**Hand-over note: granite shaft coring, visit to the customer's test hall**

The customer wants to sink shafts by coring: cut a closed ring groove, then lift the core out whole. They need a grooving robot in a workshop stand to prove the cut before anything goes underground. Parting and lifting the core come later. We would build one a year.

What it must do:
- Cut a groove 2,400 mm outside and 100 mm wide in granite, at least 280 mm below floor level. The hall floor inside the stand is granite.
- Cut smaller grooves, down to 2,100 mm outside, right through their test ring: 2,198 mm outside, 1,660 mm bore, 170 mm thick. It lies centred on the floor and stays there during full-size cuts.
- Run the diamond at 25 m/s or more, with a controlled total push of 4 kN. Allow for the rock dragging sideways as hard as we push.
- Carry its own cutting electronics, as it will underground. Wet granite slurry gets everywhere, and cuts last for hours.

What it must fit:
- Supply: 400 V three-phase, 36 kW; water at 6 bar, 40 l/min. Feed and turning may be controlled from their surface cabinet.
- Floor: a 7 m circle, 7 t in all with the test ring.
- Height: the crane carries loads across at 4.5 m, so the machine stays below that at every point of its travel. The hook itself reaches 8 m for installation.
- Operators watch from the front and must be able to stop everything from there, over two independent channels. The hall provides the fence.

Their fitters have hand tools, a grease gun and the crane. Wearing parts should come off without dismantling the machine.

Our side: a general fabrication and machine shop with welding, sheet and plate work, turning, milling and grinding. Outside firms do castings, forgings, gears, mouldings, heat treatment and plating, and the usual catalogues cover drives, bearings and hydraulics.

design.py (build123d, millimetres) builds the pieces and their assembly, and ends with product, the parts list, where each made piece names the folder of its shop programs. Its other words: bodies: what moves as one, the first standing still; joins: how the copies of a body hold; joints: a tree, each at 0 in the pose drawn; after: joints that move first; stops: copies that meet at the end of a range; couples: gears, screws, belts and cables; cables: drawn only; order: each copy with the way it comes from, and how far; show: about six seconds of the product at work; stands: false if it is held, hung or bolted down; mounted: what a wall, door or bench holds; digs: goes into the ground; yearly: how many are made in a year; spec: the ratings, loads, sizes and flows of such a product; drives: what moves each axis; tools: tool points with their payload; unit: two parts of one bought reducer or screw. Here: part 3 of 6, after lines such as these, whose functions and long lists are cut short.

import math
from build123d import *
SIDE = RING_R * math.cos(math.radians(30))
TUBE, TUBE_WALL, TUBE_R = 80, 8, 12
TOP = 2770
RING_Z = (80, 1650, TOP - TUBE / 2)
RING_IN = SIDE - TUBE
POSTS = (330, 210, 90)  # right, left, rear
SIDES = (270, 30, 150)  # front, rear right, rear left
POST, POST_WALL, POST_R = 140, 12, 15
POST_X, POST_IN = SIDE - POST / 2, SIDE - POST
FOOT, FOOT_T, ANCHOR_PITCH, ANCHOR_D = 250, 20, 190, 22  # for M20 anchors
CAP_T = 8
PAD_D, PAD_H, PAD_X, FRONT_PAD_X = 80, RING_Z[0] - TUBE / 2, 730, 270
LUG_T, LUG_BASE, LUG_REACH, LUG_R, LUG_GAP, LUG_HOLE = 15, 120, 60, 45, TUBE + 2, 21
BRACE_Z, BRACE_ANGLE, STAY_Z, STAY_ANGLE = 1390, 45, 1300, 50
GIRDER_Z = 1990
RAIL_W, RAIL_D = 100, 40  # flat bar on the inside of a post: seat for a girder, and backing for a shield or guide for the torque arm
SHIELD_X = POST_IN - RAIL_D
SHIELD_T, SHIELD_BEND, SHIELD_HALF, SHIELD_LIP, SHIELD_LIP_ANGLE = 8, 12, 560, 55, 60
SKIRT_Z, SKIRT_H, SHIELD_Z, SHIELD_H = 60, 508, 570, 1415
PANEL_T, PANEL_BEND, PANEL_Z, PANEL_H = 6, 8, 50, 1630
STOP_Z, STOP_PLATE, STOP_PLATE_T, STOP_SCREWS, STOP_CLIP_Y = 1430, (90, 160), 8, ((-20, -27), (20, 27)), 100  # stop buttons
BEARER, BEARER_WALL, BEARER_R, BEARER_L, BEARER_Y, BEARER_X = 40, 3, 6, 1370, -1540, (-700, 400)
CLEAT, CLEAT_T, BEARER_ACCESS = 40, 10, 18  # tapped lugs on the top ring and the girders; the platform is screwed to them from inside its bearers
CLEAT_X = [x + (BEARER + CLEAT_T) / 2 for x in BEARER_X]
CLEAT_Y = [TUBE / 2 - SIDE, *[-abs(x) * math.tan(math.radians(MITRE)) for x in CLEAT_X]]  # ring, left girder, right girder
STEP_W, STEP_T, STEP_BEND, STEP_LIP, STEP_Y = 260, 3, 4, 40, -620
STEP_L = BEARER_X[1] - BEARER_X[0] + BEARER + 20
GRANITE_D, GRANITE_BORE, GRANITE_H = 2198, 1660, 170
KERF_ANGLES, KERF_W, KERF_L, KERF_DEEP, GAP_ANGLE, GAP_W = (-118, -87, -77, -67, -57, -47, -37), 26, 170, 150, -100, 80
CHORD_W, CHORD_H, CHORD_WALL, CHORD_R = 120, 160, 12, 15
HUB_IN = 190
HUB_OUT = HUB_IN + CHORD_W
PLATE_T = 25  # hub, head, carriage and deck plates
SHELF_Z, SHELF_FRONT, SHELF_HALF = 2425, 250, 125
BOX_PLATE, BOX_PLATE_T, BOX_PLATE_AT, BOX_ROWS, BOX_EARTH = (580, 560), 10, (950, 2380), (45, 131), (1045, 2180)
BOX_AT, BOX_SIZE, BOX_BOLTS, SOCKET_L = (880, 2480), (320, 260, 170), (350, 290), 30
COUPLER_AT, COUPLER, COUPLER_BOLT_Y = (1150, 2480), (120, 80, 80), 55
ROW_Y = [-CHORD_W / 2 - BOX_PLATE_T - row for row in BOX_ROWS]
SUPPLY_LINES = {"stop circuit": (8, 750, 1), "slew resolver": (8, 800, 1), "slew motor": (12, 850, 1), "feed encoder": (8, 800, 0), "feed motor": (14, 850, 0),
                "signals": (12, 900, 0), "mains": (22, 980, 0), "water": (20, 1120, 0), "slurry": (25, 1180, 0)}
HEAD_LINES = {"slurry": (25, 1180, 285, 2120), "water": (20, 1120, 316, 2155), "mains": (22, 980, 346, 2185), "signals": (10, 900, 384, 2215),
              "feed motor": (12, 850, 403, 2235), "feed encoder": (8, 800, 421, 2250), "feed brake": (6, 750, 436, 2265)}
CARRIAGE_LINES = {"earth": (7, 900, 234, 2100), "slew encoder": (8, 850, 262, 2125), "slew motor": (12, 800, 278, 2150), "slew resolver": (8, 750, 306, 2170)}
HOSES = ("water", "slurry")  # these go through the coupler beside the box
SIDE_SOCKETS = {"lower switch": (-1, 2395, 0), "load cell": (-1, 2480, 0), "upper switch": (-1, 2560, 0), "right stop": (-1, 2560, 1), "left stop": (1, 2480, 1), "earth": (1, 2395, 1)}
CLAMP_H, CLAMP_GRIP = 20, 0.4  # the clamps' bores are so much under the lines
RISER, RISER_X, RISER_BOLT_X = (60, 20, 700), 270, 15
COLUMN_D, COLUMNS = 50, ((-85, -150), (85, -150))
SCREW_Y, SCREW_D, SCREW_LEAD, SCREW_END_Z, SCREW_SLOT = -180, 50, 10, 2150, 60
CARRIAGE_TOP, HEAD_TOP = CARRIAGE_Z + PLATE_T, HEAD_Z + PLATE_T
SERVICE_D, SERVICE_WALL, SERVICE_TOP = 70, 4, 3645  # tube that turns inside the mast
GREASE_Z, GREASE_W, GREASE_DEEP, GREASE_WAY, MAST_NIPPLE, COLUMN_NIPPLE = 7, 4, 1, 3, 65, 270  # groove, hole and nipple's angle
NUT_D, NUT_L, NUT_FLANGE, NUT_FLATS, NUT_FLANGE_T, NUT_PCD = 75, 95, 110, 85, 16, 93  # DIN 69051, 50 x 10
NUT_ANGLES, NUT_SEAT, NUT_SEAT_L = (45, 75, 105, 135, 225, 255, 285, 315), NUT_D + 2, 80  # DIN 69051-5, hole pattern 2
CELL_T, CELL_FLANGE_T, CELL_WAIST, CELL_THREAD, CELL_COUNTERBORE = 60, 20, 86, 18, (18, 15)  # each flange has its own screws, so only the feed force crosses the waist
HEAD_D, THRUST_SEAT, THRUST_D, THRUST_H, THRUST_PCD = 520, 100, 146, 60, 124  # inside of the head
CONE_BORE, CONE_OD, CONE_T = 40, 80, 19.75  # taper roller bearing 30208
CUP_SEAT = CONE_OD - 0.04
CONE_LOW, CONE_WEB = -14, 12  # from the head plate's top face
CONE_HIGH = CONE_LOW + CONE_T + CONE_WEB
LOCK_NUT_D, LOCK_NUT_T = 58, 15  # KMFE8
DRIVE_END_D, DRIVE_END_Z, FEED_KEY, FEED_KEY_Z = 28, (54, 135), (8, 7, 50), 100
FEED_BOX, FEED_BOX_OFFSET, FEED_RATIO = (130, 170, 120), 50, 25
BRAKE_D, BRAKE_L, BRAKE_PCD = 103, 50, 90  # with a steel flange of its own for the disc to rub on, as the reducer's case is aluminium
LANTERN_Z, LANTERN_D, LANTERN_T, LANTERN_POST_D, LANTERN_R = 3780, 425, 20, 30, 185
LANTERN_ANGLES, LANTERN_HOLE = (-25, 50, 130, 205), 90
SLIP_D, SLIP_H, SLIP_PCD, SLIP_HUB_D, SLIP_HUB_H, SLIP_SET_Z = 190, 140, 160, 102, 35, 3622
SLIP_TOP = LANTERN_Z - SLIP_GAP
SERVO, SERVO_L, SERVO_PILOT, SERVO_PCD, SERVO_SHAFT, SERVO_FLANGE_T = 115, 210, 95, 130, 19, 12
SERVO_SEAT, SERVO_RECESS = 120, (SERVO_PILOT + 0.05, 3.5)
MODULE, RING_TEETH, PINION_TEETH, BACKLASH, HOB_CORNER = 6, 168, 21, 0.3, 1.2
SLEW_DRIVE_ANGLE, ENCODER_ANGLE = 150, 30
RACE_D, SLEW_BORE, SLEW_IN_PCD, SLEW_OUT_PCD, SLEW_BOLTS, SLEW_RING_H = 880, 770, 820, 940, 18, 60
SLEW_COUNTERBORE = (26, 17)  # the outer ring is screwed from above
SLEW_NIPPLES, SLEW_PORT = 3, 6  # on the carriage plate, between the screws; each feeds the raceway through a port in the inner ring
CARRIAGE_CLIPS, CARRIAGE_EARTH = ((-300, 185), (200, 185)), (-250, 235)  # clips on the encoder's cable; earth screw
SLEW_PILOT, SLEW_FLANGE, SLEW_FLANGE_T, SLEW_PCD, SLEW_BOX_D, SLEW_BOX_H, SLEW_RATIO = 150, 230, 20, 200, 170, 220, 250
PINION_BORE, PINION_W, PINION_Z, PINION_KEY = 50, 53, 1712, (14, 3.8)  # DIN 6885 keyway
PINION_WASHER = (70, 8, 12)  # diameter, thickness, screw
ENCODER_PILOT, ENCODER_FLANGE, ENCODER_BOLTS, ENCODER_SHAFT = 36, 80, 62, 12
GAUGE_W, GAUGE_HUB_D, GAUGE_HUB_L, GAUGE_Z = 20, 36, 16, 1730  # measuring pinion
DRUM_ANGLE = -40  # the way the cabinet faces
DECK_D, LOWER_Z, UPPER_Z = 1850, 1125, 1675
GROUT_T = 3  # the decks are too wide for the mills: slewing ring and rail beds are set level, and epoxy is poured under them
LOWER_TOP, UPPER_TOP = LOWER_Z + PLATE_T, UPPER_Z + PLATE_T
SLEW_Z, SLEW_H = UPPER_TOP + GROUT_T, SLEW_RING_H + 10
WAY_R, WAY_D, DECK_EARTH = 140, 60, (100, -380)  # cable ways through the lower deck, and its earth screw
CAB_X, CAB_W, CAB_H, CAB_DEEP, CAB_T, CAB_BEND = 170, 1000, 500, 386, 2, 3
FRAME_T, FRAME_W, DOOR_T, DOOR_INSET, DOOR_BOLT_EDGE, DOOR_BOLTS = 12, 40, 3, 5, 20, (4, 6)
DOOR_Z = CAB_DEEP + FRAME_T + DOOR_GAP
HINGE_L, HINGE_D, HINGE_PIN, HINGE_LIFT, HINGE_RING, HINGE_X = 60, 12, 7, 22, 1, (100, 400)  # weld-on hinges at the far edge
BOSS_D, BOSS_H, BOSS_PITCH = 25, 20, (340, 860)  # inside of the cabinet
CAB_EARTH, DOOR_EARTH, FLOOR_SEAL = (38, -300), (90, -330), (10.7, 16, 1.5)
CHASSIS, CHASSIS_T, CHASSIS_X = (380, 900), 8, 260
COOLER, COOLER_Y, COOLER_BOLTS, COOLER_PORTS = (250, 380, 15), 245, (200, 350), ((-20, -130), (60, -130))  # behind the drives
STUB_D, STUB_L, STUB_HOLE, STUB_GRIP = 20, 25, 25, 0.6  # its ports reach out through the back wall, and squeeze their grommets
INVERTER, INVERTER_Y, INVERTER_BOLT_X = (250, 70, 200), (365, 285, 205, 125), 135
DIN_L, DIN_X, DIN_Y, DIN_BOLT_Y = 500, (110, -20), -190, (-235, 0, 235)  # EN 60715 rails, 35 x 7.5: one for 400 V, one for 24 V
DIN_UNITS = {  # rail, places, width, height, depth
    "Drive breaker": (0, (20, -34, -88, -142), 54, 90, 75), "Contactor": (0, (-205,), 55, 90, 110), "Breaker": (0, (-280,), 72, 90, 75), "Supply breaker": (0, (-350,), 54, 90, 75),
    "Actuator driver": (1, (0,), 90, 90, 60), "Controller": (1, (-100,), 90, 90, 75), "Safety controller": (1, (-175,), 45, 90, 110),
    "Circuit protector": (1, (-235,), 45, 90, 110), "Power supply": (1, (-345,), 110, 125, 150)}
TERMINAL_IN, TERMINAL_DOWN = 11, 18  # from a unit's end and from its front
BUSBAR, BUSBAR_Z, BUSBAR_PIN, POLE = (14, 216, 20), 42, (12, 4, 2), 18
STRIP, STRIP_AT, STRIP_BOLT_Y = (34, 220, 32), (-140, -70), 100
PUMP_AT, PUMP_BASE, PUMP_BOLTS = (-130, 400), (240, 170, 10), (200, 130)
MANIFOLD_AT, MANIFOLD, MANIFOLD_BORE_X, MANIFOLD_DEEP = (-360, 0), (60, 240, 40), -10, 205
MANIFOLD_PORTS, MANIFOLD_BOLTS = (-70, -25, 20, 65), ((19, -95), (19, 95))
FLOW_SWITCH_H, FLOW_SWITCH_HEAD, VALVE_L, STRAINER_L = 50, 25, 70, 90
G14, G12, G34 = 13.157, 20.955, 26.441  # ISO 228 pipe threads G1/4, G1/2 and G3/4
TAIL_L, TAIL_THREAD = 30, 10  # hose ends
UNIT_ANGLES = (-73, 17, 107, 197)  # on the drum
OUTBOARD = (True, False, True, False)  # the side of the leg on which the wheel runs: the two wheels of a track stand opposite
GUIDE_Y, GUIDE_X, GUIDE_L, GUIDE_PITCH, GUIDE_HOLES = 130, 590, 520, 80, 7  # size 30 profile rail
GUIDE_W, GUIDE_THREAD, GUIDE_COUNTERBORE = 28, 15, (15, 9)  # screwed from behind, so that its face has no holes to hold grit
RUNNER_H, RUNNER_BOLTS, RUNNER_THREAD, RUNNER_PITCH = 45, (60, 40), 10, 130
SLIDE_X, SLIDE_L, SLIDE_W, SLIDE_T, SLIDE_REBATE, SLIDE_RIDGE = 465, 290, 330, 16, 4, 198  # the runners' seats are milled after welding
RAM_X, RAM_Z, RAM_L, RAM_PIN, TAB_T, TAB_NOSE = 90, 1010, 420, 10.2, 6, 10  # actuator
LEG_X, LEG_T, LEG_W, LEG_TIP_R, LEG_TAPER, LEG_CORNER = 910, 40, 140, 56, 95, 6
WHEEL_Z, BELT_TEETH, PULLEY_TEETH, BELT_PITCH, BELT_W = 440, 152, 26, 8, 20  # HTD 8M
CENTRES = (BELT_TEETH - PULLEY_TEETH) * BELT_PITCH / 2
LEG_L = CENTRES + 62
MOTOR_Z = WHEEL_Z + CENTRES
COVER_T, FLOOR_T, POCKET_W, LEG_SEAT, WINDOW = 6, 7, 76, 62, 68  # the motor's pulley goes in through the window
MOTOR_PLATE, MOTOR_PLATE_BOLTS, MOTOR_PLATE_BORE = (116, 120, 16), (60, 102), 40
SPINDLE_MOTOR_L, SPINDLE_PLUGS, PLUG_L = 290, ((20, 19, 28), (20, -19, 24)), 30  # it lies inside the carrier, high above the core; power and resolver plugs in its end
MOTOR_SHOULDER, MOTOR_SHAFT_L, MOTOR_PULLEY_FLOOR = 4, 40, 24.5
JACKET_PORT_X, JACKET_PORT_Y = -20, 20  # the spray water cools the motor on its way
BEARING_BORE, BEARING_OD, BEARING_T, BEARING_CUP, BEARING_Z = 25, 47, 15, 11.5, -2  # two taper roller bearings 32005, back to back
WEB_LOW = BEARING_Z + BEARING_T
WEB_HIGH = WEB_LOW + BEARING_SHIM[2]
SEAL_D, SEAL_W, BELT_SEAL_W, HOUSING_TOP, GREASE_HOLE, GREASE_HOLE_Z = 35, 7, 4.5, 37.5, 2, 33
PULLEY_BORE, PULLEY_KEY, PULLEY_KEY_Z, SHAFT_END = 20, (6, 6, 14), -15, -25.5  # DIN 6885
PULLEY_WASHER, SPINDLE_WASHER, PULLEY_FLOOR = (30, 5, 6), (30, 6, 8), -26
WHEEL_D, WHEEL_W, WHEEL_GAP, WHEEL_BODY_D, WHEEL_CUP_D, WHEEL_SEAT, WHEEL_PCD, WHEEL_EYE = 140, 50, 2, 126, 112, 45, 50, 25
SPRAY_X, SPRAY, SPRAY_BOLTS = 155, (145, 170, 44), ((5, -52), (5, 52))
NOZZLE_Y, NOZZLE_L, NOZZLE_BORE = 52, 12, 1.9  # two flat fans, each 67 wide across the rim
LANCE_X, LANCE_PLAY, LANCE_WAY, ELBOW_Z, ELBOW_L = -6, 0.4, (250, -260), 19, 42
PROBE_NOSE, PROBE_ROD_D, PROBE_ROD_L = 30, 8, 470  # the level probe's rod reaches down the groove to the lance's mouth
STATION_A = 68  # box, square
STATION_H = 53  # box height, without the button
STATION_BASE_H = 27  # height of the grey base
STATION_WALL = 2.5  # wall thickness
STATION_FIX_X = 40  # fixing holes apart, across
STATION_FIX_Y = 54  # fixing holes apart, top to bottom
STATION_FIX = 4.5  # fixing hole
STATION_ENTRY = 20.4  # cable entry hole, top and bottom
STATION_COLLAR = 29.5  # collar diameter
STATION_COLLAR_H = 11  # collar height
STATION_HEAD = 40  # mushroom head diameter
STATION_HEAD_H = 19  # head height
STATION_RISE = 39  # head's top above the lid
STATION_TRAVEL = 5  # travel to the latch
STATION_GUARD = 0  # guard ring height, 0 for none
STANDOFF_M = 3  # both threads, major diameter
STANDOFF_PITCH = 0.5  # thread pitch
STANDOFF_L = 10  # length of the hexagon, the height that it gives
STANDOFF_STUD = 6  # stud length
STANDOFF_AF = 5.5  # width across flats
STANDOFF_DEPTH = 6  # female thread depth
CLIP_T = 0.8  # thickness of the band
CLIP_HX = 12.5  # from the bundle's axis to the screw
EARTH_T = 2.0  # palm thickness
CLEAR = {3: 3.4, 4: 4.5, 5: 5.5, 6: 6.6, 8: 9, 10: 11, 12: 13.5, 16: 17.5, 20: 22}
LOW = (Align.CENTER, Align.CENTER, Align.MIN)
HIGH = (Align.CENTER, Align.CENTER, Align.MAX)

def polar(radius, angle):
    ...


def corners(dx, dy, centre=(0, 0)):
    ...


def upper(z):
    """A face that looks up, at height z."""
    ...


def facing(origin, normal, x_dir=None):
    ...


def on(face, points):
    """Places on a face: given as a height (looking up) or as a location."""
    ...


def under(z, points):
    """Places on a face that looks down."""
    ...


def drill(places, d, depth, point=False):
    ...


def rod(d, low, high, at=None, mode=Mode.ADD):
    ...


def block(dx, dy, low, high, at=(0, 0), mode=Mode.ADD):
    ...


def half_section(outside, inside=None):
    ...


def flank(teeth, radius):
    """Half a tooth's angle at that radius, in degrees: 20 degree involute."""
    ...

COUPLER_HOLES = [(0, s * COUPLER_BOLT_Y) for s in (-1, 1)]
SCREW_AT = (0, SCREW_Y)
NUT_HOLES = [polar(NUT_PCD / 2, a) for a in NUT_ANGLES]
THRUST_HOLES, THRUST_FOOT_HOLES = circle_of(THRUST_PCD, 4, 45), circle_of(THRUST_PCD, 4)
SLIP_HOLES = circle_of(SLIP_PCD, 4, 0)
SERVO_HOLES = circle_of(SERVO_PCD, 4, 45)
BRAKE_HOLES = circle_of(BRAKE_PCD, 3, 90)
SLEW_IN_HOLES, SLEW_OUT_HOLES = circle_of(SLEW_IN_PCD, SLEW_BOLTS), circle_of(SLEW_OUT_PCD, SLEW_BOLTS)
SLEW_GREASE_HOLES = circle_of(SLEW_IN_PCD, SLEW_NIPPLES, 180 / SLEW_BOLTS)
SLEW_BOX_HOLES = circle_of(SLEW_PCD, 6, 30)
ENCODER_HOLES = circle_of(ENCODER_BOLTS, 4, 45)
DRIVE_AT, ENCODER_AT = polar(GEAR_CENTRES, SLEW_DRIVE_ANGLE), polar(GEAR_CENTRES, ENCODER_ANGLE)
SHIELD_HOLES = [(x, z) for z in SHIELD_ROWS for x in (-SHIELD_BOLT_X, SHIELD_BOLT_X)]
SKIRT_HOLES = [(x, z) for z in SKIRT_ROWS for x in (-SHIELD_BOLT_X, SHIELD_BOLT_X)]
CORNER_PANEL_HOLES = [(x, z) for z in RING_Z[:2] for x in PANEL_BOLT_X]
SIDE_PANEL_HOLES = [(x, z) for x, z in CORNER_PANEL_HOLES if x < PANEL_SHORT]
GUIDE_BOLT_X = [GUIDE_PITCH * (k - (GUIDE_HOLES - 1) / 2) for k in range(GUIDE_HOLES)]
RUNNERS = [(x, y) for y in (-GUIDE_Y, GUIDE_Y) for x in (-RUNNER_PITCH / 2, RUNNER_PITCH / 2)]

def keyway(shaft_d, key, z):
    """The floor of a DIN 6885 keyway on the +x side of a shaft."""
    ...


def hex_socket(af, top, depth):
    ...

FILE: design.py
def make_lip_seal(d, outside, w):
    r, out = d / 2, outside / 2
    with BuildPart() as seal:
        revolve(half_section([(out - 0.6, 0), (out, 0.1 * w), (out, w)], [(r + 1.5, 0), (r + 1.4, 0.3 * w), (r, 0.7 * w), (r + 1.6, 0.95 * w), (r + 2.6, 0.9 * w), (r + 2, 0.3 * w), (out - 2.2, 0.3 * w), (out - 2.2, w)]), Axis.Z)
    return seal.part


def make_end_cap():
    with BuildPart() as cap:
        rod(WINDOW, -COVER_T, 0)
        rod(WINDOW - 6, -COVER_T, -2, mode=Mode.SUBTRACT)
    return cap.part


def make_lock_nut():
    with BuildPart() as nut:
        rod(LOCK_NUT_D, 0, LOCK_NUT_T)
        rod(CONE_BORE, 0, LOCK_NUT_T, mode=Mode.SUBTRACT)
        with PolarLocations(LOCK_NUT_D / 2, 4):
            Box(5, 6, LOCK_NUT_T, align=LOW, mode=Mode.SUBTRACT)
    return nut.part


def make_barrel_sensor(reach):
    """M18 x 1, with its lock nut on z = 0 and its sensing face at z = reach."""
    with BuildPart() as sensor:
        rod(18, reach - 75, reach)
        extrude(hex_socket(24, 0, 0), 4)
        rod(12, reach - 90, reach - 75)
    return sensor.part


def make_level_probe():
    barrel = make_barrel_sensor(PROBE_NOSE)
    with BuildPart() as probe:
        add(barrel)
        rod(PROBE_ROD_D, PROBE_NOSE, PROBE_NOSE + PROBE_ROD_L)
    return probe.part


def make_gland(d, af, height):
    with BuildPart() as gland:
        extrude(hex_socket(af, 0, 0), height / 4)
        rod(af - 4, 0, height)
        fillet(gland.edges().sort_by(Axis.Z)[-1], af / 6)
        rod(d, -0.3 * d - 2, 0)
        rod(0.68 * d, -d, height, mode=Mode.SUBTRACT)
    return gland.part


def make_gland_nut(d, af):
    with BuildPart() as nut:
        extrude(hex_socket(af, 0, 0), d / 5)
        rod(d, 0, d, mode=Mode.SUBTRACT)
    return nut.part


def make_hose_tail():
    """A hose end with its crimped ferrule."""
    with BuildPart() as tail:
        extrude(hex_socket(19, 0, 0), 6)
        rod(G14, -TAIL_THREAD, 0)
        rod(18, 6, TAIL_L)
        rod(7.5, -TAIL_THREAD, TAIL_L, mode=Mode.SUBTRACT)
    return tail.part

def make_nozzle():
    """Its fan spreads along x."""
    with BuildPart() as nozzle:
        extrude(hex_socket(14, 0, 0), 6)
        rod(G14, -TAIL_THREAD, 0)
        rod(11, 6, NOZZLE_L)
        rod(7, -TAIL_THREAD, NOZZLE_L - 4, mode=Mode.SUBTRACT)
        rod(NOZZLE_BORE, 0, NOZZLE_L, mode=Mode.SUBTRACT)
        block(11, NOZZLE_BORE, NOZZLE_L - 2, NOZZLE_L, mode=Mode.SUBTRACT)
    return nozzle.part


def make_lance_elbow():
    """The slurry hose's end, with its crimped ferrule toward -x."""
    tail = facing((0, 0, ELBOW_Z), (-1, 0, 0))
    with BuildPart() as elbow:
        block(30, 30, 2, ELBOW_Z + 15)
        rod(G34, -14.5, 2)
        rod(29, 0, ELBOW_L, tail)
        rod(16, -14.5, ELBOW_Z + 9, mode=Mode.SUBTRACT)
        rod(15.8, 0, ELBOW_L, tail, Mode.SUBTRACT)
    return elbow.part


def make_standoff_standoff():
    up, down = (Align.CENTER, Align.CENTER, Align.MIN), (Align.CENTER, Align.CENTER, Align.MAX)
    with BuildPart() as standoff:
        Cylinder(0.59 * STANDOFF_AF, STANDOFF_L, align=up)
        chamfer(standoff.edges().filter_by(GeomType.CIRCLE), 0.08 * STANDOFF_AF)  # turned ends, which cut the hexagon's corners
        with BuildSketch():
            RegularPolygon(STANDOFF_AF / 2, 6, major_radius=False, rotation=30)
        extrude(amount=STANDOFF_L, mode=Mode.INTERSECT)
        with Locations((0, 0, STANDOFF_L)):
            Cylinder(STANDOFF_M / 2, STANDOFF_DEPTH, align=down, mode=Mode.SUBTRACT)  # female thread, at its major diameter
        Cylinder(STANDOFF_M / 2 - 0.65 * STANDOFF_PITCH, 1.5 * STANDOFF_PITCH, align=down)  # undercut
        with Locations((0, 0, -1.5 * STANDOFF_PITCH)):
            Cylinder(STANDOFF_M / 2, STANDOFF_STUD - 1.5 * STANDOFF_PITCH, align=down)  # stud
        chamfer(standoff.edges().group_by(Axis.Z)[0], 0.6 * STANDOFF_PITCH)
    return standoff.part


# ================================================================ bought units
def keyed_shaft(d, low, high, key_w, key_low, key_high, at=None):
    """A shaft end with the key that comes fitted in it, on +x."""
    rod(d, low, high, at)
    with Locations((at or Pos()) * Pos(d / 2, 0, key_low)):
        Box(0.8 * key_w, key_w, key_high - key_low, align=LOW)


def keyed_bore(d, low, high, key_w, key_h, at=None):
    rod(d, low, high, at, Mode.SUBTRACT)
    with Locations((at or Pos()) * Pos(d / 2, 0, low)):
        Box(2 * key_h, key_w, high - low, align=LOW, mode=Mode.SUBTRACT)


JACKET_PORTS = under(-SPINDLE_MOTOR_L, [(JACKET_PORT_X, s * JACKET_PORT_Y) for s in (-1, 1)])


def servo_case(length, core):
    """Flange on z = 0, shaft toward +z; core is the length of the rotor's iron."""
    with BuildPart() as case:
        with BuildSketch():
            RectangleRounded(SERVO, SERVO, 6)
        extrude(amount=-SERVO_FLANGE_T)
        with BuildSketch():
            Rectangle(SERVO, SERVO)
            with GridLocations(SERVO, SERVO, 2, 2):
                RectangleRounded(42, 42, 8, mode=Mode.SUBTRACT)
        extrude(amount=25 - length)
        rod(92, -length, 0)  # encoder cover
        rod(SERVO_PILOT, 0, 3)
        drill(on(0, SERVO_HOLES), CLEAR[8], SERVO_FLANGE_T)
        rod(SERVO_SHAFT + 0.1, 15 - length, 3, mode=Mode.SUBTRACT)
        rod(61, -25.1 - core, -24.9, mode=Mode.SUBTRACT)
    return case.part


def make_servo_stator():
    """Power and feedback plugs on +x."""
    case = servo_case(SERVO_L, 115)
    with BuildPart() as motor:
        add(case)
        for y, d in ((-18, 28), (18, 24)):
            rod(d, 0, PLUG_L, facing((SERVO / 2, y, 50 - SERVO_L), (1, 0, 0)))
    return motor.part


def make_spindle_stator():
    """Plugs and water ports in its far end."""
    case = servo_case(SPINDLE_MOTOR_L, 200)
    with BuildPart() as motor:
        add(case)
        for x, y, d in SPINDLE_PLUGS:
            rod(d, -SPINDLE_MOTOR_L - PLUG_L, -SPINDLE_MOTOR_L, Pos(x, y, 0))
        drill(JACKET_PORTS, G14, TAIL_THREAD + 2)
        rod(25.1, -25, 3, mode=Mode.SUBTRACT)
    return motor.part


def make_spindle_rotor():
    with BuildPart() as rotor:
        keyed_shaft(SERVO_SHAFT, 20 - SPINDLE_MOTOR_L, MOTOR_SHAFT_L, 6, 8, MOTOR_SHAFT_L - 2)
        rod(60, -225, -25)
        rod(25, -25, MOTOR_SHOULDER)
        drill(on(MOTOR_SHAFT_L, [(0, 0)]), 6, 16)
    return rotor.part


def make_servo_rotor():
    with BuildPart() as rotor:
        keyed_shaft(SERVO_SHAFT, 20 - SERVO_L, 40, 6, 6, 38)
        rod(60, -140, -25)
    return rotor.part


def servo_mount(face):
    """Pilot recess, tapped holes and the bore for the input sleeve; face looks toward the motor."""
    drill([face], *SERVO_RECESS)
    drill(on(face, SERVO_HOLES), 8, 17)
    rod(47.1, -20.05, -7.95, face, Mode.SUBTRACT)


def input_sleeve(length):
    """A reducer's input, in the coordinates of its motor."""
    rod(32, 4, length)
    rod(47, 8, 20)  # its bearing
    keyed_bore(SERVO_SHAFT, 4, 41, 6, 2.8)


def make_slew_reducer_input():
    with BuildPart() as sleeve:
        input_sleeve(SLEW_BOX_H - 151)
        rod(24, SLEW_BOX_H - 151, SLEW_BOX_H - 70)  # sun gear
    return sleeve.part


FEED_MOTOR_FACE = facing((FEED_BOX[0] / 2, -FEED_BOX_OFFSET, FEED_BOX[2] / 2), (1, 0, 0), (0, -1, 0))
FEED_BRAKE_FACE = facing((-FEED_BOX[0] / 2, -FEED_BOX_OFFSET, FEED_BOX[2] / 2), (-1, 0, 0), (0, -1, 0))
FEED_WHEEL_D = 2 * FEED_BOX_OFFSET - 33


def make_feed_reducer_case():
    dx, dy, dz = FEED_BOX
    with BuildPart() as case:
        block(dx, dy, 0, dz, at=(0, -FEED_BOX_OFFSET / 2))
        fillet(case.edges().filter_by(Axis.X), 5)
        rod(CUP_SEAT - 0.05, -4, 0)
        rod(45.1, -4, dz - 10, mode=Mode.SUBTRACT)
        rod(FEED_WHEEL_D + 2, 44.9, 75.1, mode=Mode.SUBTRACT)
        servo_mount(FEED_MOTOR_FACE)
        drill([FEED_MOTOR_FACE], 32.1, dx)
        drill(under(0, THRUST_HOLES), 10, 19)
        drill(on(FEED_BRAKE_FACE, BRAKE_HOLES), 5, 15)
    return case.part


def make_feed_reducer_output():
    with BuildPart() as output:
        rod(45, -2, 100)
        rod(FEED_WHEEL_D, 45, 75)
        keyed_bore(DRIVE_END_D, -2, 100, FEED_KEY[0], 3.3)
    return output.part


def make_feed_reducer_input():
    with BuildPart() as shaft:
        input_sleeve(FEED_BOX[0] - 1)
        keyed_shaft(SERVO_SHAFT, FEED_BOX[0] - 1, FEED_BOX[0] + 28, 6, FEED_BOX[0] + 7, FEED_BOX[0] + 25)
    return shaft.part


def make_brake_body():
    with BuildPart() as brake:
        rod(BRAKE_D, 0, BRAKE_L)
        chamfer(brake.edges().sort_by(Axis.Z)[-1], 1)
        rod(35, 0, BRAKE_L, mode=Mode.SUBTRACT)
        rod(79, 6.95, 15.05, mode=Mode.SUBTRACT)
        drill(on(BRAKE_L, BRAKE_HOLES), CLEAR[5], BRAKE_L)
    return brake.part


def make_brake_disc():
    with BuildPart() as disc:
        rod(34, 6, 26)
        rod(78, 7, 15)
        keyed_bore(SERVO_SHAFT, 6, 26, 6, 2.8)
    return disc.part


def make_ball_screw():
    """z = 0 is the head plate's top face."""
    low, high = DRIVE_END_Z
    with BuildPart() as screw:
        revolve(half_section([(SCREW_D / 2 - 2, SCREW_END_Z - HEAD_TOP), (SCREW_D / 2, SCREW_END_Z - HEAD_TOP + 2), (SCREW_D / 2, CONE_LOW), (CONE_BORE / 2, CONE_LOW),
                              (CONE_BORE / 2, low), (DRIVE_END_D / 2, low), (DRIVE_END_D / 2, high - 1), (DRIVE_END_D / 2 - 1, high)]), Axis.Z)
        extrude(keyway(DRIVE_END_D, FEED_KEY, FEED_KEY_Z), FEED_KEY[1], dir=(1, 0, 0), mode=Mode.SUBTRACT)
    return screw.part


def make_ball_nut():
    with BuildPart() as nut:
        with BuildSketch():
            Circle(NUT_FLANGE / 2)
            Rectangle(NUT_FLATS, NUT_FLANGE, mode=Mode.INTERSECT)
        extrude(amount=NUT_FLANGE_T)
        drill(on(NUT_FLANGE_T, NUT_HOLES), CLEAR[10], NUT_FLANGE_T)
        rod(NUT_D, -NUT_L, 0)
        rod(SCREW_D + 0.1, -NUT_L, NUT_FLANGE_T, mode=Mode.SUBTRACT)
    return nut.part


CELL_FACES = on(CELL_T, NUT_HOLES) + under(0, NUT_HOLES)


def make_load_cell():
    """Only its upper flange touches the nut."""
    with BuildPart() as cell:
        for z in (0, CELL_T - CELL_FLANGE_T):
            rod(NUT_FLANGE, z, z + CELL_FLANGE_T)
        rod(CELL_WAIST, 0, CELL_T)
        rod(NUT_D + 0.2, 0, CELL_T, mode=Mode.SUBTRACT)
        rod(NUT_SEAT, 0, CELL_T - CELL_FLANGE_T, mode=Mode.SUBTRACT)
        drill(CELL_FACES, 10, CELL_THREAD)
    return cell.part


SLIP_PORTS = {"slurry": (188, -88, 32), "water": (165, -59, 25), "mains": (188, -33, 26), "signals": (165, -11, 16)}  # angle, height, diameter


def make_slip_ring_stator():
    """Its top face is z = 0."""
    with BuildPart() as stator:
        rod(SLIP_D, -SLIP_H, 0)
        rod(LANTERN_HOLE - 10, 0, 30)  # brush housing, under the cap
        for angle, z, d in SLIP_PORTS.values():
            rod(d, 0, SLIP_D / 2 + 25, facing((0, 0, z), (*polar(1, angle), 0)))
        rod(SLIP_HUB_D + 0.1, -SLIP_H, -15, mode=Mode.SUBTRACT)
        rod(SLIP_HUB_D + 21, -110.1, -39.9, mode=Mode.SUBTRACT)
        drill(on(0, SLIP_HOLES), 8, 18)
    return stator.part


SLIP_SET_FACES = [facing((*polar(SLIP_HUB_D / 2, a), SLIP_SET_Z - SLIP_TOP), (*polar(1, a), 0)) for a in (90, 180)]


def make_slip_ring_rotor():
    with BuildPart() as rotor:
        rod(SLIP_HUB_D, -SLIP_H - SLIP_HUB_H, -16)
        rod(SLIP_HUB_D + 20, -110, -40)
        rod(SERVICE_D + 0.1, -SLIP_H - SLIP_HUB_H, SERVICE_TOP - SLIP_TOP, mode=Mode.SUBTRACT)
        drill(SLIP_SET_FACES, 8, 18)
    return rotor.part


def raceway(play):
    r = RACE_D / 2 + play
    return [(r, 10), (r, 24), (r + 11, 35), (r, 46), (r, SLEW_RING_H)]


def make_slew_outer_ring():
    """In the drum's coordinates, with a tooth gap toward the pinion."""
    pitch_r = MODULE * RING_TEETH / 2
    radii = (pitch_r - 1.25 * MODULE, pitch_r, pitch_r + MODULE)
    tooth = [(r, -flank(RING_TEETH, r)) for r in radii] + [(r, flank(RING_TEETH, r)) for r in radii[::-1]]
    first = SLEW_DRIVE_ANGLE - DRUM_ANGLE + 180 / RING_TEETH
    with BuildPart() as ring:
        with BuildSketch():
            Polygon(*[polar(r, first + 360 * k / RING_TEETH + a) for k in range(RING_TEETH) for r, a in tooth], align=None)
        extrude(amount=SLEW_RING_H)
        revolve(half_section([(RACE_D / 2 + 0.05, 0), *raceway(0.05)]), Axis.Z, mode=Mode.SUBTRACT)
        drill(on(SLEW_RING_H, SLEW_OUT_HOLES), CLEAR[16], SLEW_RING_H)
        drill(on(SLEW_RING_H, SLEW_OUT_HOLES), *SLEW_COUNTERBORE)
    return ring.part


def make_slew_inner_ring():
    with BuildPart() as ring:
        revolve(half_section([*raceway(0), (RACE_D / 2, SLEW_H)], [(SLEW_BORE / 2, 10), (SLEW_BORE / 2, SLEW_H - 1), (SLEW_BORE / 2 + 1, SLEW_H)]), Axis.Z)
        drill(on(SLEW_H, SLEW_IN_HOLES), 16, 37)
        race_r, race_z = max(raceway(0))
        drill(on(SLEW_H, SLEW_GREASE_HOLES), SLEW_PORT, SLEW_H - race_z + GREASE_WAY)
        drill([facing((*polar(race_r, math.degrees(math.atan2(y, x))), race_z), (x, y, 0)) for x, y in SLEW_GREASE_HOLES], GREASE_WAY, race_r - SLEW_IN_PCD / 2)
    return ring.part


def make_slew_reducer_case():
    with BuildPart() as case:
        rod(SLEW_PILOT - 0.05, -20, 0)
        rod(SLEW_FLANGE, 0, SLEW_FLANGE_T)
        rod(SLEW_BOX_D, 0, 130)
        rod(SLEW_BOX_D - 30, 0, SLEW_BOX_H - 25)
        block(SERVO_SEAT, SERVO_SEAT, SLEW_BOX_H - 25, SLEW_BOX_H)
        drill(on(SLEW_FLANGE_T, SLEW_BOX_HOLES), CLEAR[12], SLEW_FLANGE_T)
        rod(60.1, -20, 150.1, mode=Mode.SUBTRACT)
        rod(141, 39.9, 110.1, mode=Mode.SUBTRACT)
        servo_mount(upper(SLEW_BOX_H))
        rod(32.1, 150, SLEW_BOX_H, mode=Mode.SUBTRACT)
    return case.part


def make_slew_reducer_output():
    end = PINION_Z - CARRIAGE_TOP + 1
    with BuildPart() as output:
        rod(60, end + PINION_W - 1, 150)
        rod(140, 40, 110)  # planet carrier
        rod(24.4, 69, 150, mode=Mode.SUBTRACT)
        rod(PINION_BORE, end, 0)
        block(7, PINION_KEY[0], end + 3, end + PINION_W - 5, at=(PINION_BORE / 2, 0))  # its key
        drill(under(end, [(0, 0)]), PINION_WASHER[2], 28)
    return output.part


def make_encoder_case():
    with BuildPart() as case:
        rod(ENCODER_PILOT - 0.05, -10, 0)
        rod(ENCODER_FLANGE, 0, 6)
        rod(48, 0, 70)
        block(24, 46, 70, 90)
        for y in (-15, 0, 15):
            rod(12, 90, 104, Pos(0, y, 0))
        drill(on(6, ENCODER_HOLES), CLEAR[6], 6)
        rod(ENCODER_SHAFT + 0.1, -10, 60, mode=Mode.SUBTRACT)
        rod(37, 29.9, 40.1, mode=Mode.SUBTRACT)
    return case.part


def make_encoder_shaft():
    with BuildPart() as shaft:
        rod(ENCODER_SHAFT, GAUGE_Z - CARRIAGE_TOP, 55)
        rod(36, 30, 40)
    return shaft.part


PULLEY_R, PULLEY_W = PULLEY_TEETH * BELT_PITCH / (2 * math.pi), BELT_W + 4
LAND, BELT_BACK, BELT_TOOTH = 0.69, 1.55, 3.2  # from the pitch line; tooth height


def pulley_teeth(z):
    with BuildSketch(Plane.XY.offset(z)) as teeth:
        Circle(PULLEY_R - LAND)
        with PolarLocations(PULLEY_R - LAND - 1.6, PULLEY_TEETH, 180 / PULLEY_TEETH):
            Trapezoid(6.2, 3.8, 72, rotation=90, mode=Mode.SUBTRACT)
    return teeth.sketch


def make_pulley():
    """As it sits on the spindle: its nose runs in the belt room's seal, and clamps the bearings."""
    low, high = -(LEG_T + PULLEY_W) / 2, -(LEG_T - PULLEY_W) / 2
    with BuildPart() as pulley:
        extrude(pulley_teeth(low), PULLEY_W)
        for z in (low, high - 1.5):
            rod(2 * PULLEY_R + 7, z, z + 1.5)
        rod(SEAL_D, high, BEARING_Z)
        rod(SPINDLE_WASHER[0] + 2, low, PULLEY_FLOOR, mode=Mode.SUBTRACT)
        keyed_bore(PULLEY_BORE, low, BEARING_Z, PULLEY_KEY[0], 2.8)
    return pulley.part


def make_motor_pulley():
    """It has no flanges, and slides into the slack belt; z = 0 is the leg's face toward the motor."""
    low, hub = (LEG_T - PULLEY_W) / 2, MOTOR_SHOULDER - MOTOR_PLATE[2]
    with BuildPart() as pulley:
        extrude(pulley_teeth(low), PULLEY_W)
        rod(32, hub, low)
        rod(PULLEY_WASHER[0] + 2, MOTOR_PULLEY_FLOOR, LEG_T, mode=Mode.SUBTRACT)
        keyed_bore(SERVO_SHAFT, hub, LEG_T, 6, 2.8)
    return pulley.part


def belt_point(s, h):
    """The point s along the belt from the side of the lower pulley, and h outside the pitch line."""
    wrap = math.pi * PULLEY_R
    turn, s = divmod(s % (2 * (CENTRES + wrap)), CENTRES + wrap)
    x, y = (s, PULLEY_R + h) if s < CENTRES else (CENTRES + (PULLEY_R + h) * math.sin((s - CENTRES) / PULLEY_R), (PULLEY_R + h) * math.cos((s - CENTRES) / PULLEY_R))
    return (CENTRES - x, -y) if turn else (x, y)


def make_belt():
    tooth = ((-2.4, -LAND - 0.05), (-1.4, -LAND - BELT_TOOTH), (1.4, -LAND - BELT_TOOTH), (2.4, -LAND - 0.05))
    with BuildPart() as belt:
        with BuildSketch(Plane.XY.offset(-(LEG_T + BELT_W) / 2)):
            with Locations((CENTRES / 2, 0)):
                SlotCenterToCenter(CENTRES, 2 * (PULLEY_R + BELT_BACK))
            Polygon(*[belt_point(k * BELT_PITCH + u, h + 0.15) for k in range(BELT_TEETH) for u, h in tooth][::-1], align=None, mode=Mode.SUBTRACT)
        extrude(amount=BELT_W)
    return belt.part


def make_diamond_rim():
    with BuildPart() as rim:
        with BuildSketch(Plane.XY.offset(WHEEL_GAP)):
            Circle(WHEEL_D / 2)
            Circle(WHEEL_BODY_D / 2 + 0.05, mode=Mode.SUBTRACT)
            with PolarLocations(WHEEL_D / 2, 12, 15):  # water slots
                Rectangle(10, 4, mode=Mode.SUBTRACT)
        extrude(amount=WHEEL_W)
    return rim.part


def guide_section(play):
    w, waist, h = GUIDE_W / 2 + play, 10.25 + play, 26 + play
    side = [(w, -play), (w, 11.7), (waist, 15), (waist, 17.7), (w, 20.8), (w, h)]
    with BuildSketch(Plane.YZ) as section:
        Polygon(*side, *[(-y, z) for y, z in side[::-1]], align=None)
    return section.sketch


def make_guide_rail():
    with BuildPart() as rail:
        extrude(guide_section(0), GUIDE_L / 2, both=True)
        drill(under(0, [(x, 0) for x in GUIDE_BOLT_X]), 8, GUIDE_THREAD)
    return rail.part


def make_guide_runner():
    with BuildPart() as runner:
        block(93, 60, 6, RUNNER_H)
        block(120, 58, 6, RUNNER_H - 2)  # end caps with wipers
        extrude(guide_section(0.1), 60, both=True, mode=Mode.SUBTRACT)
        drill(on(RUNNER_H, corners(*RUNNER_BOLTS)), 8, RUNNER_THREAD)
    return runner.part


def clevis(z, width):
    rod(RAM_PIN, -width, width, Pos(0, 0, z) * Rot(90, 0, 0), Mode.SUBTRACT)
    block(2 * width, TAB_T + 0.2, z - 16 + 4 * bool(z), z + 12 + 4 * bool(z), mode=Mode.SUBTRACT)


def make_actuator_case():
    """Rear pin on the y axis, rod toward +z, motor at -x."""
    with BuildPart() as case:
        with BuildSketch(Plane.XY.offset(18)):
            with Locations((-23, 0)):
                SlotCenterToCenter(46, 52)
        extrude(amount=45)
        block(28, 28, 0, 20)
        rod(28, -14, 14, Rot(90, 0, 0))
        rod(42, 63, 155, Pos(-46, 0, 0))
        rod(38, 63, RAM_L - 22)
        rod(25.2, 61, RAM_L, mode=Mode.SUBTRACT)
        clevis(0, 28)
    return case.part


def make_actuator_rod():
    with BuildPart() as ram:
        rod(25, 63, RAM_L + 12.5)
        clevis(RAM_L, 25)
    return ram.part


def make_inverter():
    dx, dy, dz = INVERTER
    with BuildPart() as drive:
        block(dx, dy, 0, dz)
        block(2 * INVERTER_BOLT_X + 16, dy, 0, 4)
        for x in (-95, -35, 45):  # mains, motor and feedback plugs
            block(45, 16, dz, dz + 14, at=(x, 0))
        drill(on(4, [(-INVERTER_BOLT_X, 0), (INVERTER_BOLT_X, 0)]), CLEAR[5], 4)
    return drive.part


def make_cold_plate():
    """Its cooling face is z = 0; the two ports point to -z."""
    dx, dy, t = COOLER
    with BuildPart() as plate:
        block(dx, dy, -t, 0)
        for port in under(-t, COOLER_PORTS):
            rod(STUB_D, 0, STUB_L, port)
        drill(under(-t - STUB_L, COOLER_PORTS), G14, TAIL_THREAD + 2)
        drill(on(0, corners(*COOLER_BOLTS)), 5, 12)
    return plate.part


def make_busbar():
    """It lies on the breakers' upper ends, with its pins toward -x."""
    (dx, dy, dz), (length, w, t) = BUSBAR, BUSBAR_PIN
    with BuildPart() as busbar:
        block(dx, dy, -dz / 2, dz / 2, at=(dx / 2, 0))
        with Locations((-length / 2, 0)), GridLocations(0, POLE, 1, dy // POLE):
            Box(length, w, t)
    return busbar.part


def make_din_rail():
    with BuildPart() as rail:
        block(27, DIN_L, 0, 7.5)
        block(35, DIN_L, 6.5, 7.5)
        block(25, DIN_L, 1, 7.5, mode=Mode.SUBTRACT)
        drill(on(1, [(0, y) for y in DIN_BOLT_Y]), CLEAR[5], 1)
    return rail.part


def make_din_unit(name):
    width, height, depth = DIN_UNITS[name][2:]
    with BuildPart() as unit:
        block(height, width - 0.4, 3, depth - TERMINAL_DOWN)
        block(height - 45, width - 0.4, 3, depth)
        block(31, width, 3, 6.5, mode=Mode.SUBTRACT)  # the clip that grips the rail
        block(35, width, 6.5, 7.5, mode=Mode.SUBTRACT)
        if name == "Drive breaker":
            with Locations((height / 2, 0, BUSBAR_Z)), GridLocations(0, POLE, 1, width // POLE):
                Box(2 * BUSBAR_PIN[0] + 2, *BUSBAR_PIN[1:], mode=Mode.SUBTRACT)  # screw terminals
    return unit.part


def make_terminal_strip():
    dx, dy, dz = STRIP
    with BuildPart() as strip:
        block(dx, dy, 0, 4)
        block(dx, dy - 40, 0, dz)
        drill(on(dz, [(x, 14 * (k - 5.5)) for k in range(12) for x in (-9, 9)]), 7, 6)
        drill(on(4, [(0, -STRIP_BOLT_Y), (0, STRIP_BOLT_Y)]), CLEAR[5], 4)
    return strip.part


def make_pump():
    dx, dy, t = PUMP_BASE
    along = facing((0, 0, 95), (1, 0, 0))
    with BuildPart() as pump:
        block(dx, dy, 0, t)
        block(130, 70, 0, 60)
        rod(112, -150, 40, along)
        rod(150, 10, 80, along)
        block(70, 70, 95, 175, at=(-70, 0))  # terminal box
        for y in (-35, 35):
            rod(25, 95, 205, Pos(45, y, 0))
        drill(on(t, corners(*PUMP_BOLTS)), CLEAR[10], t)
    return pump.part


def make_water_valve():
    """Its G1/2 nipple points to -z, its coil to +x."""
    with BuildPart() as valve:
        block(34, 34, 0, VALVE_L)
        rod(G12, -13, 0)
        rod(32, 0, 62, facing((0, 0, 28), (1, 0, 0)))
        rod(13, -13, VALVE_L, mode=Mode.SUBTRACT)
        drill(on(VALVE_L, [(0, 0)]), G12, 15)
    return valve.part


def make_strainer():
    """Its G1/2 nipple points to -z, its hose barb to +z, the screen's cap to +x."""
    with BuildPart() as strainer:
        extrude(hex_socket(27, 0, 0), STRAINER_L - 30)
        rod(G12, -13, 0)
        rod(19, 0, STRAINER_L)
        rod(24, 0, 48, facing((0, 0, 46), (1, 0, -1)))
        rod(13, -13, STRAINER_L, mode=Mode.SUBTRACT)
    return strainer.part


def make_flow_switch():
    """In line, with its head toward -x."""
    with BuildPart() as switch:
        block(26, 26, 0, FLOW_SWITCH_H)
        block(FLOW_SWITCH_HEAD, 20, 8, FLOW_SWITCH_H - 8, at=(-FLOW_SWITCH_HEAD / 2, 0))
        rod(G14, -TAIL_THREAD, 0)
        rod(8, -TAIL_THREAD, FLOW_SWITCH_H, mode=Mode.SUBTRACT)
        drill(on(FLOW_SWITCH_H, [(0, 0)]), G14, TAIL_THREAD + 2)
    return switch.part


def socket_size(d):
    """Over a gland M40, a motor socket M23 or a sensor socket M12."""
    return 50 if d > 20 else 28 if d > 7 else 20


def make_connector_box():
    dx, dy, dz = BOX_SIZE
    loops = [(name, d, x, row) for row, lines in enumerate((HEAD_LINES, CARRIAGE_LINES)) for name, (d, x, *_) in lines.items()]
    with BuildPart() as box:
        block(dx, dy, 0, dz)
        fillet(box.edges().filter_by(Axis.Z), 8)
        block(BOX_BOLTS[0] + 24, BOX_BOLTS[1] + 24, 0, 4)
        for side, lines in ((1, [(name, *line) for name, line in SUPPLY_LINES.items()]), (-1, loops)):
            for name, d, x, row in lines:
                if name not in HOSES:
                    rod(socket_size(d), dy / 2, dy / 2 + SOCKET_L, facing((x - BOX_AT[0], 0, BOX_ROWS[row]), (0, side, 0)))
        for side, z, row in SIDE_SOCKETS.values():
            rod(20, dx / 2, dx / 2 + SOCKET_L, facing((0, z - BOX_AT[1], BOX_ROWS[row]), (side, 0, 0)))
        drill(on(4, corners(*BOX_BOLTS)), CLEAR[8], 4)
    return box.part


def make_hose_coupler():
    dx, dy, dz = COUPLER
    with BuildPart() as coupler:
        block(dx, dy, 0, dz)
        block(dx, 2 * COUPLER_BOLT_Y + 24, 0, 4)
        for name in HOSES:
            rod(40, -dy / 2 - SOCKET_L, dy / 2 + SOCKET_L, facing((SUPPLY_LINES[name][1] - COUPLER_AT[0], 0, BOX_ROWS[0]), (0, 1, 0)))
        drill(on(4, COUPLER_HOLES), CLEAR[8], 4)
    return coupler.part


def make_station_base():
    with BuildPart() as base:
        with BuildSketch():
            RectangleRounded(STATION_A, STATION_A, 5)
        extrude(amount=STATION_BASE_H)
        with BuildSketch(Plane.XY.offset(STATION_WALL)):
            RectangleRounded(STATION_A - 2 * STATION_WALL, STATION_A - 2 * STATION_WALL, 5 - STATION_WALL / 2)
        extrude(amount=STATION_BASE_H, mode=Mode.SUBTRACT)
        with GridLocations(STATION_FIX_X, STATION_FIX_Y, 2, 2):
            Cylinder(STATION_FIX / 2, 4 * STATION_WALL, mode=Mode.SUBTRACT)
        with Locations(Location((0, 0, STATION_BASE_H / 2), (90, 0, 0))):
            Cylinder(STATION_ENTRY / 2, 2 * STATION_A, mode=Mode.SUBTRACT)
    return base.part


def make_station_lid():
    with BuildPart() as lid:
        with BuildSketch(Plane.XY.offset(STATION_BASE_H)):
            RectangleRounded(STATION_A, STATION_A, 5)
        extrude(amount=STATION_H - STATION_BASE_H)
        fillet(lid.edges().group_by(Axis.Z)[-1], 2)
        with BuildSketch(Plane.XY.offset(STATION_BASE_H)):
            RectangleRounded(STATION_A - 2 * STATION_WALL, STATION_A - 2 * STATION_WALL, 5 - STATION_WALL / 2)
        extrude(amount=STATION_H - STATION_BASE_H - STATION_WALL, mode=Mode.SUBTRACT)
        if STATION_GUARD:  # ring with two gaps for the fingers that turn the head
            with Locations((0, 0, STATION_H - 0.5)):
                Cylinder(STATION_HEAD / 2 + 12, STATION_GUARD + 0.5, align=(Align.CENTER, Align.CENTER, Align.MIN))
            with Locations((0, 0, STATION_H)):
                Cylinder(STATION_HEAD / 2 + 9, STATION_GUARD, align=(Align.CENTER, Align.CENTER, Align.MIN), mode=Mode.SUBTRACT)
            with Locations((0, 0, STATION_H + 0.65 * STATION_GUARD)):
                Box(2 * STATION_A, 0.8 * STATION_HEAD, STATION_GUARD, mode=Mode.SUBTRACT)
        with Locations((0, 0, STATION_H)):
            Cylinder(11.1, 4 * STATION_WALL, mode=Mode.SUBTRACT)
            with GridLocations(STATION_A - 13, STATION_A - 13, 2, 2):  # sunk lid screws
                Cylinder(3, 3, mode=Mode.SUBTRACT)
    return lid.part


def make_station_collar():
    with BuildPart() as collar:
        with Locations((0, 0, STATION_H)):
            Cylinder(STATION_COLLAR / 2, STATION_COLLAR_H, align=(Align.CENTER, Align.CENTER, Align.MIN))
        fillet(collar.edges().group_by(Axis.Z)[-1], 1.2)
        with Locations((0, 0, STATION_H - 10)):
            Cylinder(11, 10, align=(Align.CENTER, Align.CENTER, Align.MIN))
        with Locations((0, 0, STATION_H - 9)):  # fixing ring under the lid
            Cylinder(14.5, 9 - STATION_WALL, align=(Align.CENTER, Align.CENTER, Align.MIN))
        with Locations((0, 0, STATION_H + STATION_COLLAR_H)):
            Cylinder(9.15, 2 * STATION_TRAVEL + 2, mode=Mode.SUBTRACT)
    return collar.part


def make_station_head():
    top = STATION_H + STATION_RISE
    with BuildPart() as head:
        with Locations((0, 0, top - STATION_HEAD_H / 2)):
            Cylinder(STATION_HEAD / 2, STATION_HEAD_H)
        fillet(head.edges().group_by(Axis.Z)[-1], 0.5 * STATION_HEAD_H)
        fillet(head.edges().group_by(Axis.Z)[0], 1.5)
        with Locations((0, 0, STATION_H + STATION_COLLAR_H - 0.8)):
            Cylinder(9, STATION_RISE - STATION_COLLAR_H - 2, align=(Align.CENTER, Align.CENTER, Align.MIN))
        with BuildSketch(Plane.XY.offset(top)):  # arrows that show the way to turn
            for a in (0, 120, 240):
                SlotArc(CenterArc((0, 0), 0.19 * STATION_HEAD, a, 60), 0.035 * STATION_HEAD)
                with Locations(Location((0.19 * STATION_HEAD * math.cos(math.radians(a)), 0.19 * STATION_HEAD * math.sin(math.radians(a)), 0), (0, 0, a + 30))):
                    RegularPolygon(0.07 * STATION_HEAD, 3)
        extrude(amount=-0.7, mode=Mode.SUBTRACT)
    return head.part


def make_granite_ring():
    with BuildPart() as stone:
        rod(GRANITE_D, 0, GRANITE_H)
        rod(GRANITE_BORE, 0, GRANITE_H, mode=Mode.SUBTRACT)
        with Locations(*[Rot(0, 0, a) * Pos(GRANITE_D / 2, 0, GRANITE_H) for a in KERF_ANGLES]):
            Box(2 * KERF_L, KERF_W, KERF_DEEP, align=HIGH, mode=Mode.SUBTRACT)
        with Locations(Rot(0, 0, GAP_ANGLE) * Pos(GRANITE_D / 2, 0, GRANITE_H)):
            Box(GRANITE_D / 2, GAP_W, KERF_DEEP, align=HIGH, mode=Mode.SUBTRACT)
    return stone.part


# ================================================================ where each copy stands
FLIP = Rot(180, 0, 0)
STAND_UP = Rot(90, 0, 0)  # a flat piece on edge: its y becomes the height


def radial(angle):
    return Rot(0, 0, angle)


def tangent(angle, distance, z):
    """On a side of the hexagon: x along it, y outward."""
    return radial(angle - 90) * Pos(0, distance, z)


def wall(angle, distance, z=0):
    """A sheet on a side of the hexagon, its thickness inward."""
    return tangent(angle, distance, z) * STAND_UP


def within(frames, places):
    return [frame * place for frame in frames for place in places]


def sideways(angle, z):
    """The side of a front post that looks to the rear; x points away from the post."""
    rear = 1 if angle == POSTS[0] else -1
    return radial(angle) * Pos(POST_X, rear * POST / 2, z) * radial(rear * 90)


def behind_girder(at, off=BOX_PLATE_T):
    """On the box plate, at a place along the left girder and a height."""
    return radial(POSTS[1]) * Pos(at[0], -CHORD_W / 2 - off, at[1]) * STAND_UP


FRONT_POSTS = POSTS[:2]
PLAIN_SIDES = [(SIDES[0], z) for z in RING_Z] + [(a, RING_Z[2]) for a in SIDES[1:]]
PANEL_SIDES = [(a, z) for a in SIDES[1:] for z in RING_Z[:2]]
HALF_SIDES = [(a, z, way) for a in POSTS for z in RING_Z for way in (-1, 1)]
BRACE_ROOTS = [radial(a) * Pos(SIDE, 0, BRACE_Z) for a in POSTS]
STAY_ROOTS = [sideways(a, STAY_Z) for a in FRONT_POSTS]
STRUTS = [(root, BRACE_Z, BRACE_ANGLE) for root in BRACE_ROOTS] + [(root, STAY_Z, STAY_ANGLE) for root in STAY_ROOTS]
STOPS = [sideways(a, STOP_Z) * Rot(0, 90, 0) * radial(90) for a in FRONT_POSTS]
GIRDERS = [radial(a) for a in POSTS]
HEAD_CLAMP_FRAME = GIRDERS[1] * Pos(0, ROW_Y[0], HEAD_TOP + CLAMP_H / 2)
RISER_CLAMP_FRAME = GIRDERS[1] * Pos(0, ROW_Y[1], CARRIAGE_TOP + RISER[2] - CLAMP_H)
CLEATS = [facing((x - CLEAT_T / 2, y, TOP + CLEAT / 2), (1, 0, 0), (0, 0, 1)) for x, y in [*[(x, CLEAT_Y[0]) for x in CLEAT_X], *zip(CLEAT_X, CLEAT_Y[1:])]]
HUB_FACES = [Pos(0, 0, TOP), Pos(0, 0, GIRDER_Z - PLATE_T) * Rot(0, 180, 0)]  # the outer faces of the hub plates
COLUMN_BUSHES = within(HUB_FACES, on(0, COLUMNS))
HEAD = Pos(*SCREW_AT, HEAD_TOP)
FEED_DRIVE = HEAD * Pos(0, 0, THRUST_H)

FEED_MOTOR, FEED_BRAKE = FEED_DRIVE * FEED_MOTOR_FACE * FLIP, FEED_DRIVE * FEED_BRAKE_FACE
TAPERS = [HEAD * Pos(0, 0, CONE_LOW + CONE_T) * FLIP, HEAD * Pos(0, 0, CONE_HIGH)]
LANTERN, SLIP = upper(LANTERN_Z), upper(SLIP_TOP)
SLEW_DRIVE, ENCODER = Pos(*DRIVE_AT, CARRIAGE_TOP), Pos(*ENCODER_AT, CARRIAGE_TOP)
SLEW_MOTOR = SLEW_DRIVE * Pos(0, 0, SLEW_BOX_H) * radial(90) * Rot(0, 180, 0)
PINION = Pos(*DRIVE_AT, PINION_Z) * radial(SLEW_DRIVE_ANGLE + 180)
GAUGE = Pos(*ENCODER_AT, GAUGE_Z) * radial(ENCODER_ANGLE + 180)
DRUM = radial(DRUM_ANGLE)
CAB = DRUM * facing((CAB_X, 0, LOWER_TOP), (1, 0, 0), (0, 0, 1))
CHASSIS_FACE = CAB * Pos(CHASSIS_X, 0, CAB_T + BOSS_H + CHASSIS_T)
MANIFOLD_BASE, PUMP = DRUM * Pos(*MANIFOLD_AT, LOWER_TOP), DRUM * Pos(*PUMP_AT, LOWER_TOP)
VALVE = MANIFOLD_BASE * facing((MANIFOLD_BORE_X, MANIFOLD[1] / 2, MANIFOLD[2] / 2), (0, 1, 0), (0, 0, 1))
BRANCHES = on(MANIFOLD_BASE * upper(MANIFOLD[2]), [(MANIFOLD_BORE_X, y) for y in MANIFOLD_PORTS])
HINGES = [CAB * facing((x, DOOR_INSET - (CAB_W + HINGE_D) / 2, CAB_DEEP + FRAME_T + HINGE_D / 2), (1, 0, 0)) for x in HINGE_X]
UNITS = [DRUM * radial(a) for a in UNIT_ANGLES]
LEGS = [unit * facing((LEG_X + LEG_T * out, 0, WHEEL_Z), (1 if out else -1, 0, 0), (0, 0, 1)) for unit, out in zip(UNITS, OUTBOARD)]
MOUNTS = within(UNITS, [facing((LEG_X, 0, MOTOR_Z), (1, 0, 0), (0, 0, 1))])
MOTORS = within(MOUNTS, [upper(-MOTOR_PLATE[2])])
BEDS = within(UNITS, under(LOWER_Z - GROUT_T, [(GUIDE_X, 0)]))
SPINDLE_BEARINGS = within(LEGS, [upper(WEB_HIGH), upper(WEB_LOW) * FLIP])
RAMS = within(UNITS, [facing((RAM_X, 0, RAM_Z), (1, 0, 0), (0, 0, -1))])
SPRAYS = within(LEGS, [Pos(SPRAY_X, 0, 0)])
LANCE = UNITS[0] * Pos(LEG_X + LEG_T / 2, 0, 0)
SERVO_SCREWS = under(-SERVO_FLANGE_T, SERVO_HOLES)
LUG_OUT = LUG_GAP / 2 + LUG_T
STATION_ENTRIES = [facing((0, s * STATION_A / 2, STOP_PLATE_T + STATION_BASE_H / 2), (0, s, 0)) for s in (1, -1)]
CLIPS = [Pos(x, y, CARRIAGE_TOP) * radial(-90) for x, y in CARRIAGE_CLIPS] + within(STOPS, [Pos(0, STOP_CLIP_Y, STOP_PLATE_T)])
COOLER_FACE = CHASSIS_FACE * Pos(0, COOLER_Y, -CHASSIS_T)
DOOR_BOSS, WALL_BOSS = CAB * Pos(*DOOR_EARTH, DOOR_Z) * FLIP, CAB * Pos(*CAB_EARTH, CAB_T)
EARTHS = [WALL_BOSS * upper(BOSS_H) * radial(90), DOOR_BOSS * upper(BOSS_H) * radial(-90), DRUM * Pos(*DECK_EARTH, LOWER_TOP) * radial(-90),
          behind_girder(BOX_EARTH) * radial(90), Pos(*CARRIAGE_EARTH, CARRIAGE_TOP) * radial(180)]
TENSION_BARS = within(MOUNTS, [facing((LEG_L - CENTRES, 0, 0), (1, 0, 0), (0, 0, 1))])
RUNNER_PLACES = [(SLIDE_X + x, y) for x, y in RUNNERS]

AT = {
    "Foot": within(GIRDERS, [Pos(POST_X, 0, 0)]) + [root * Pos(LUG_REACH + (z - FOOT_T) / math.tan(math.radians(a)), 0, -z) for root, z, a in STRUTS],
    "Post": within(GIRDERS, [Pos(POST_X, 0, FOOT_T)]),
    "Post cap": within(GIRDERS, [Pos(POST_X, 0, TOP - CAP_T)]),
    "Post rail": [tangent(a, POST_IN - RAIL_D / 2, FOOT_T) for a in POSTS],
    "Seat plate": [wall(a, POST_IN, GIRDER_Z) for a in POSTS],
    "Half ring tube": [tangent(a, SIDE - TUBE / 2, z) * Rot(0, 90 + 90 * way, 0) for a, z, way in HALF_SIDES],
    "Ring tube": [tangent(a, SIDE - TUBE / 2, z) for a, z in PLAIN_SIDES],
    "Panel ring tube": [tangent(a, SIDE - TUBE / 2, z) for a, z in PANEL_SIDES],
    "Pad": [tangent(a, SIDE - TUBE / 2, 0) * Pos(x, 0, 0) for a, x in [*[(a, x) for a in SIDES for x in (-PAD_X, PAD_X)], (SIDES[0], FRONT_PAD_X)]],
    "Lug": within(BRACE_ROOTS + STAY_ROOTS, [Pos(0, y, 0) * STAND_UP for y in (LUG_OUT, -LUG_GAP / 2)]),
    "Brace": within(BRACE_ROOTS, [Pos(LUG_REACH, 0, 0) * Rot(0, BRACE_ANGLE, 0)]),
    "Stay": within(STAY_ROOTS, [Pos(LUG_REACH, 0, 0) * Rot(0, STAY_ANGLE, 0)]),
    "Brace bolt": within(BRACE_ROOTS + STAY_ROOTS, [Pos(LUG_REACH, -LUG_OUT, 0) * STAND_UP]),
    "Brace nut": within(BRACE_ROOTS + STAY_ROOTS, [Pos(LUG_REACH, LUG_OUT, 0) * Rot(-90, 0, 0)]),
    "Shield": [wall(a, SHIELD_X, SHIELD_Z) for a in FRONT_POSTS],
    "Shield skirt": [wall(a, SHIELD_X, SKIRT_Z) for a in FRONT_POSTS],
    "Shield bolt": within([wall(a, SHIELD_X) for a in FRONT_POSTS], on(SHIELD_T, SKIRT_HOLES + SHIELD_HOLES)),
    "Corner panel": [wall(SIDES[1], RING_IN, PANEL_Z)],
    "Side panel": [wall(SIDES[2], RING_IN, PANEL_Z)],
    "Panel bolt": on(wall(SIDES[1], RING_IN - PANEL_T), CORNER_PANEL_HOLES) + on(wall(SIDES[2], RING_IN - PANEL_T), SIDE_PANEL_HOLES),
    "Stop plate": STOPS,
    **{"Station " + part: within(STOPS, [upper(STOP_PLATE_T)]) for part in ("base", "lid", "collar", "head")},
    "Station screw": within(STOPS, on(STOP_PLATE_T + STATION_WALL, STOP_SCREWS)),
    "Station grommet": within(STOPS, STATION_ENTRIES[:1]),
    "Station plug": within(STOPS, STATION_ENTRIES[1:]),
    "Clip band": CLIPS,
    "Clip liner": CLIPS,
    "Clip screw": within(CLIPS, [Pos(CLIP_HX, 0, 2 * CLIP_T + 0.2)]),
    "Earth lug": EARTHS,
    "Earth screw": within(EARTHS, [upper(EARTH_T)]),
    "Cleat": CLEATS,
    "Bearer": [Pos(x, BEARER_Y, TOP + BEARER / 2) * Rot(-90, 0, 0) for x in BEARER_X],
    "Bearer bolt": within(CLEATS, [upper(-BEARER_WALL) * FLIP]),
    "Step": [Pos((sum(BEARER_X) - STEP_L) / 2, STEP_Y, TOP + BEARER) * radial(-90)],
    "Granite ring": [Pos(0, 0, 0)],

    "Hub plate": within(HUB_FACES, [upper(-PLATE_T)]),
    "Hub post": within(GIRDERS, [Pos(HUB_IN + CHORD_W / 2, 0, GIRDER_Z)]),
    "Shelf": [upper(SHELF_Z)],
    "Chord": within(GIRDERS, [Pos(HUB_OUT, 0, z) for z in (GIRDER_Z + CHORD_H / 2, TOP - CHORD_H / 2)]),
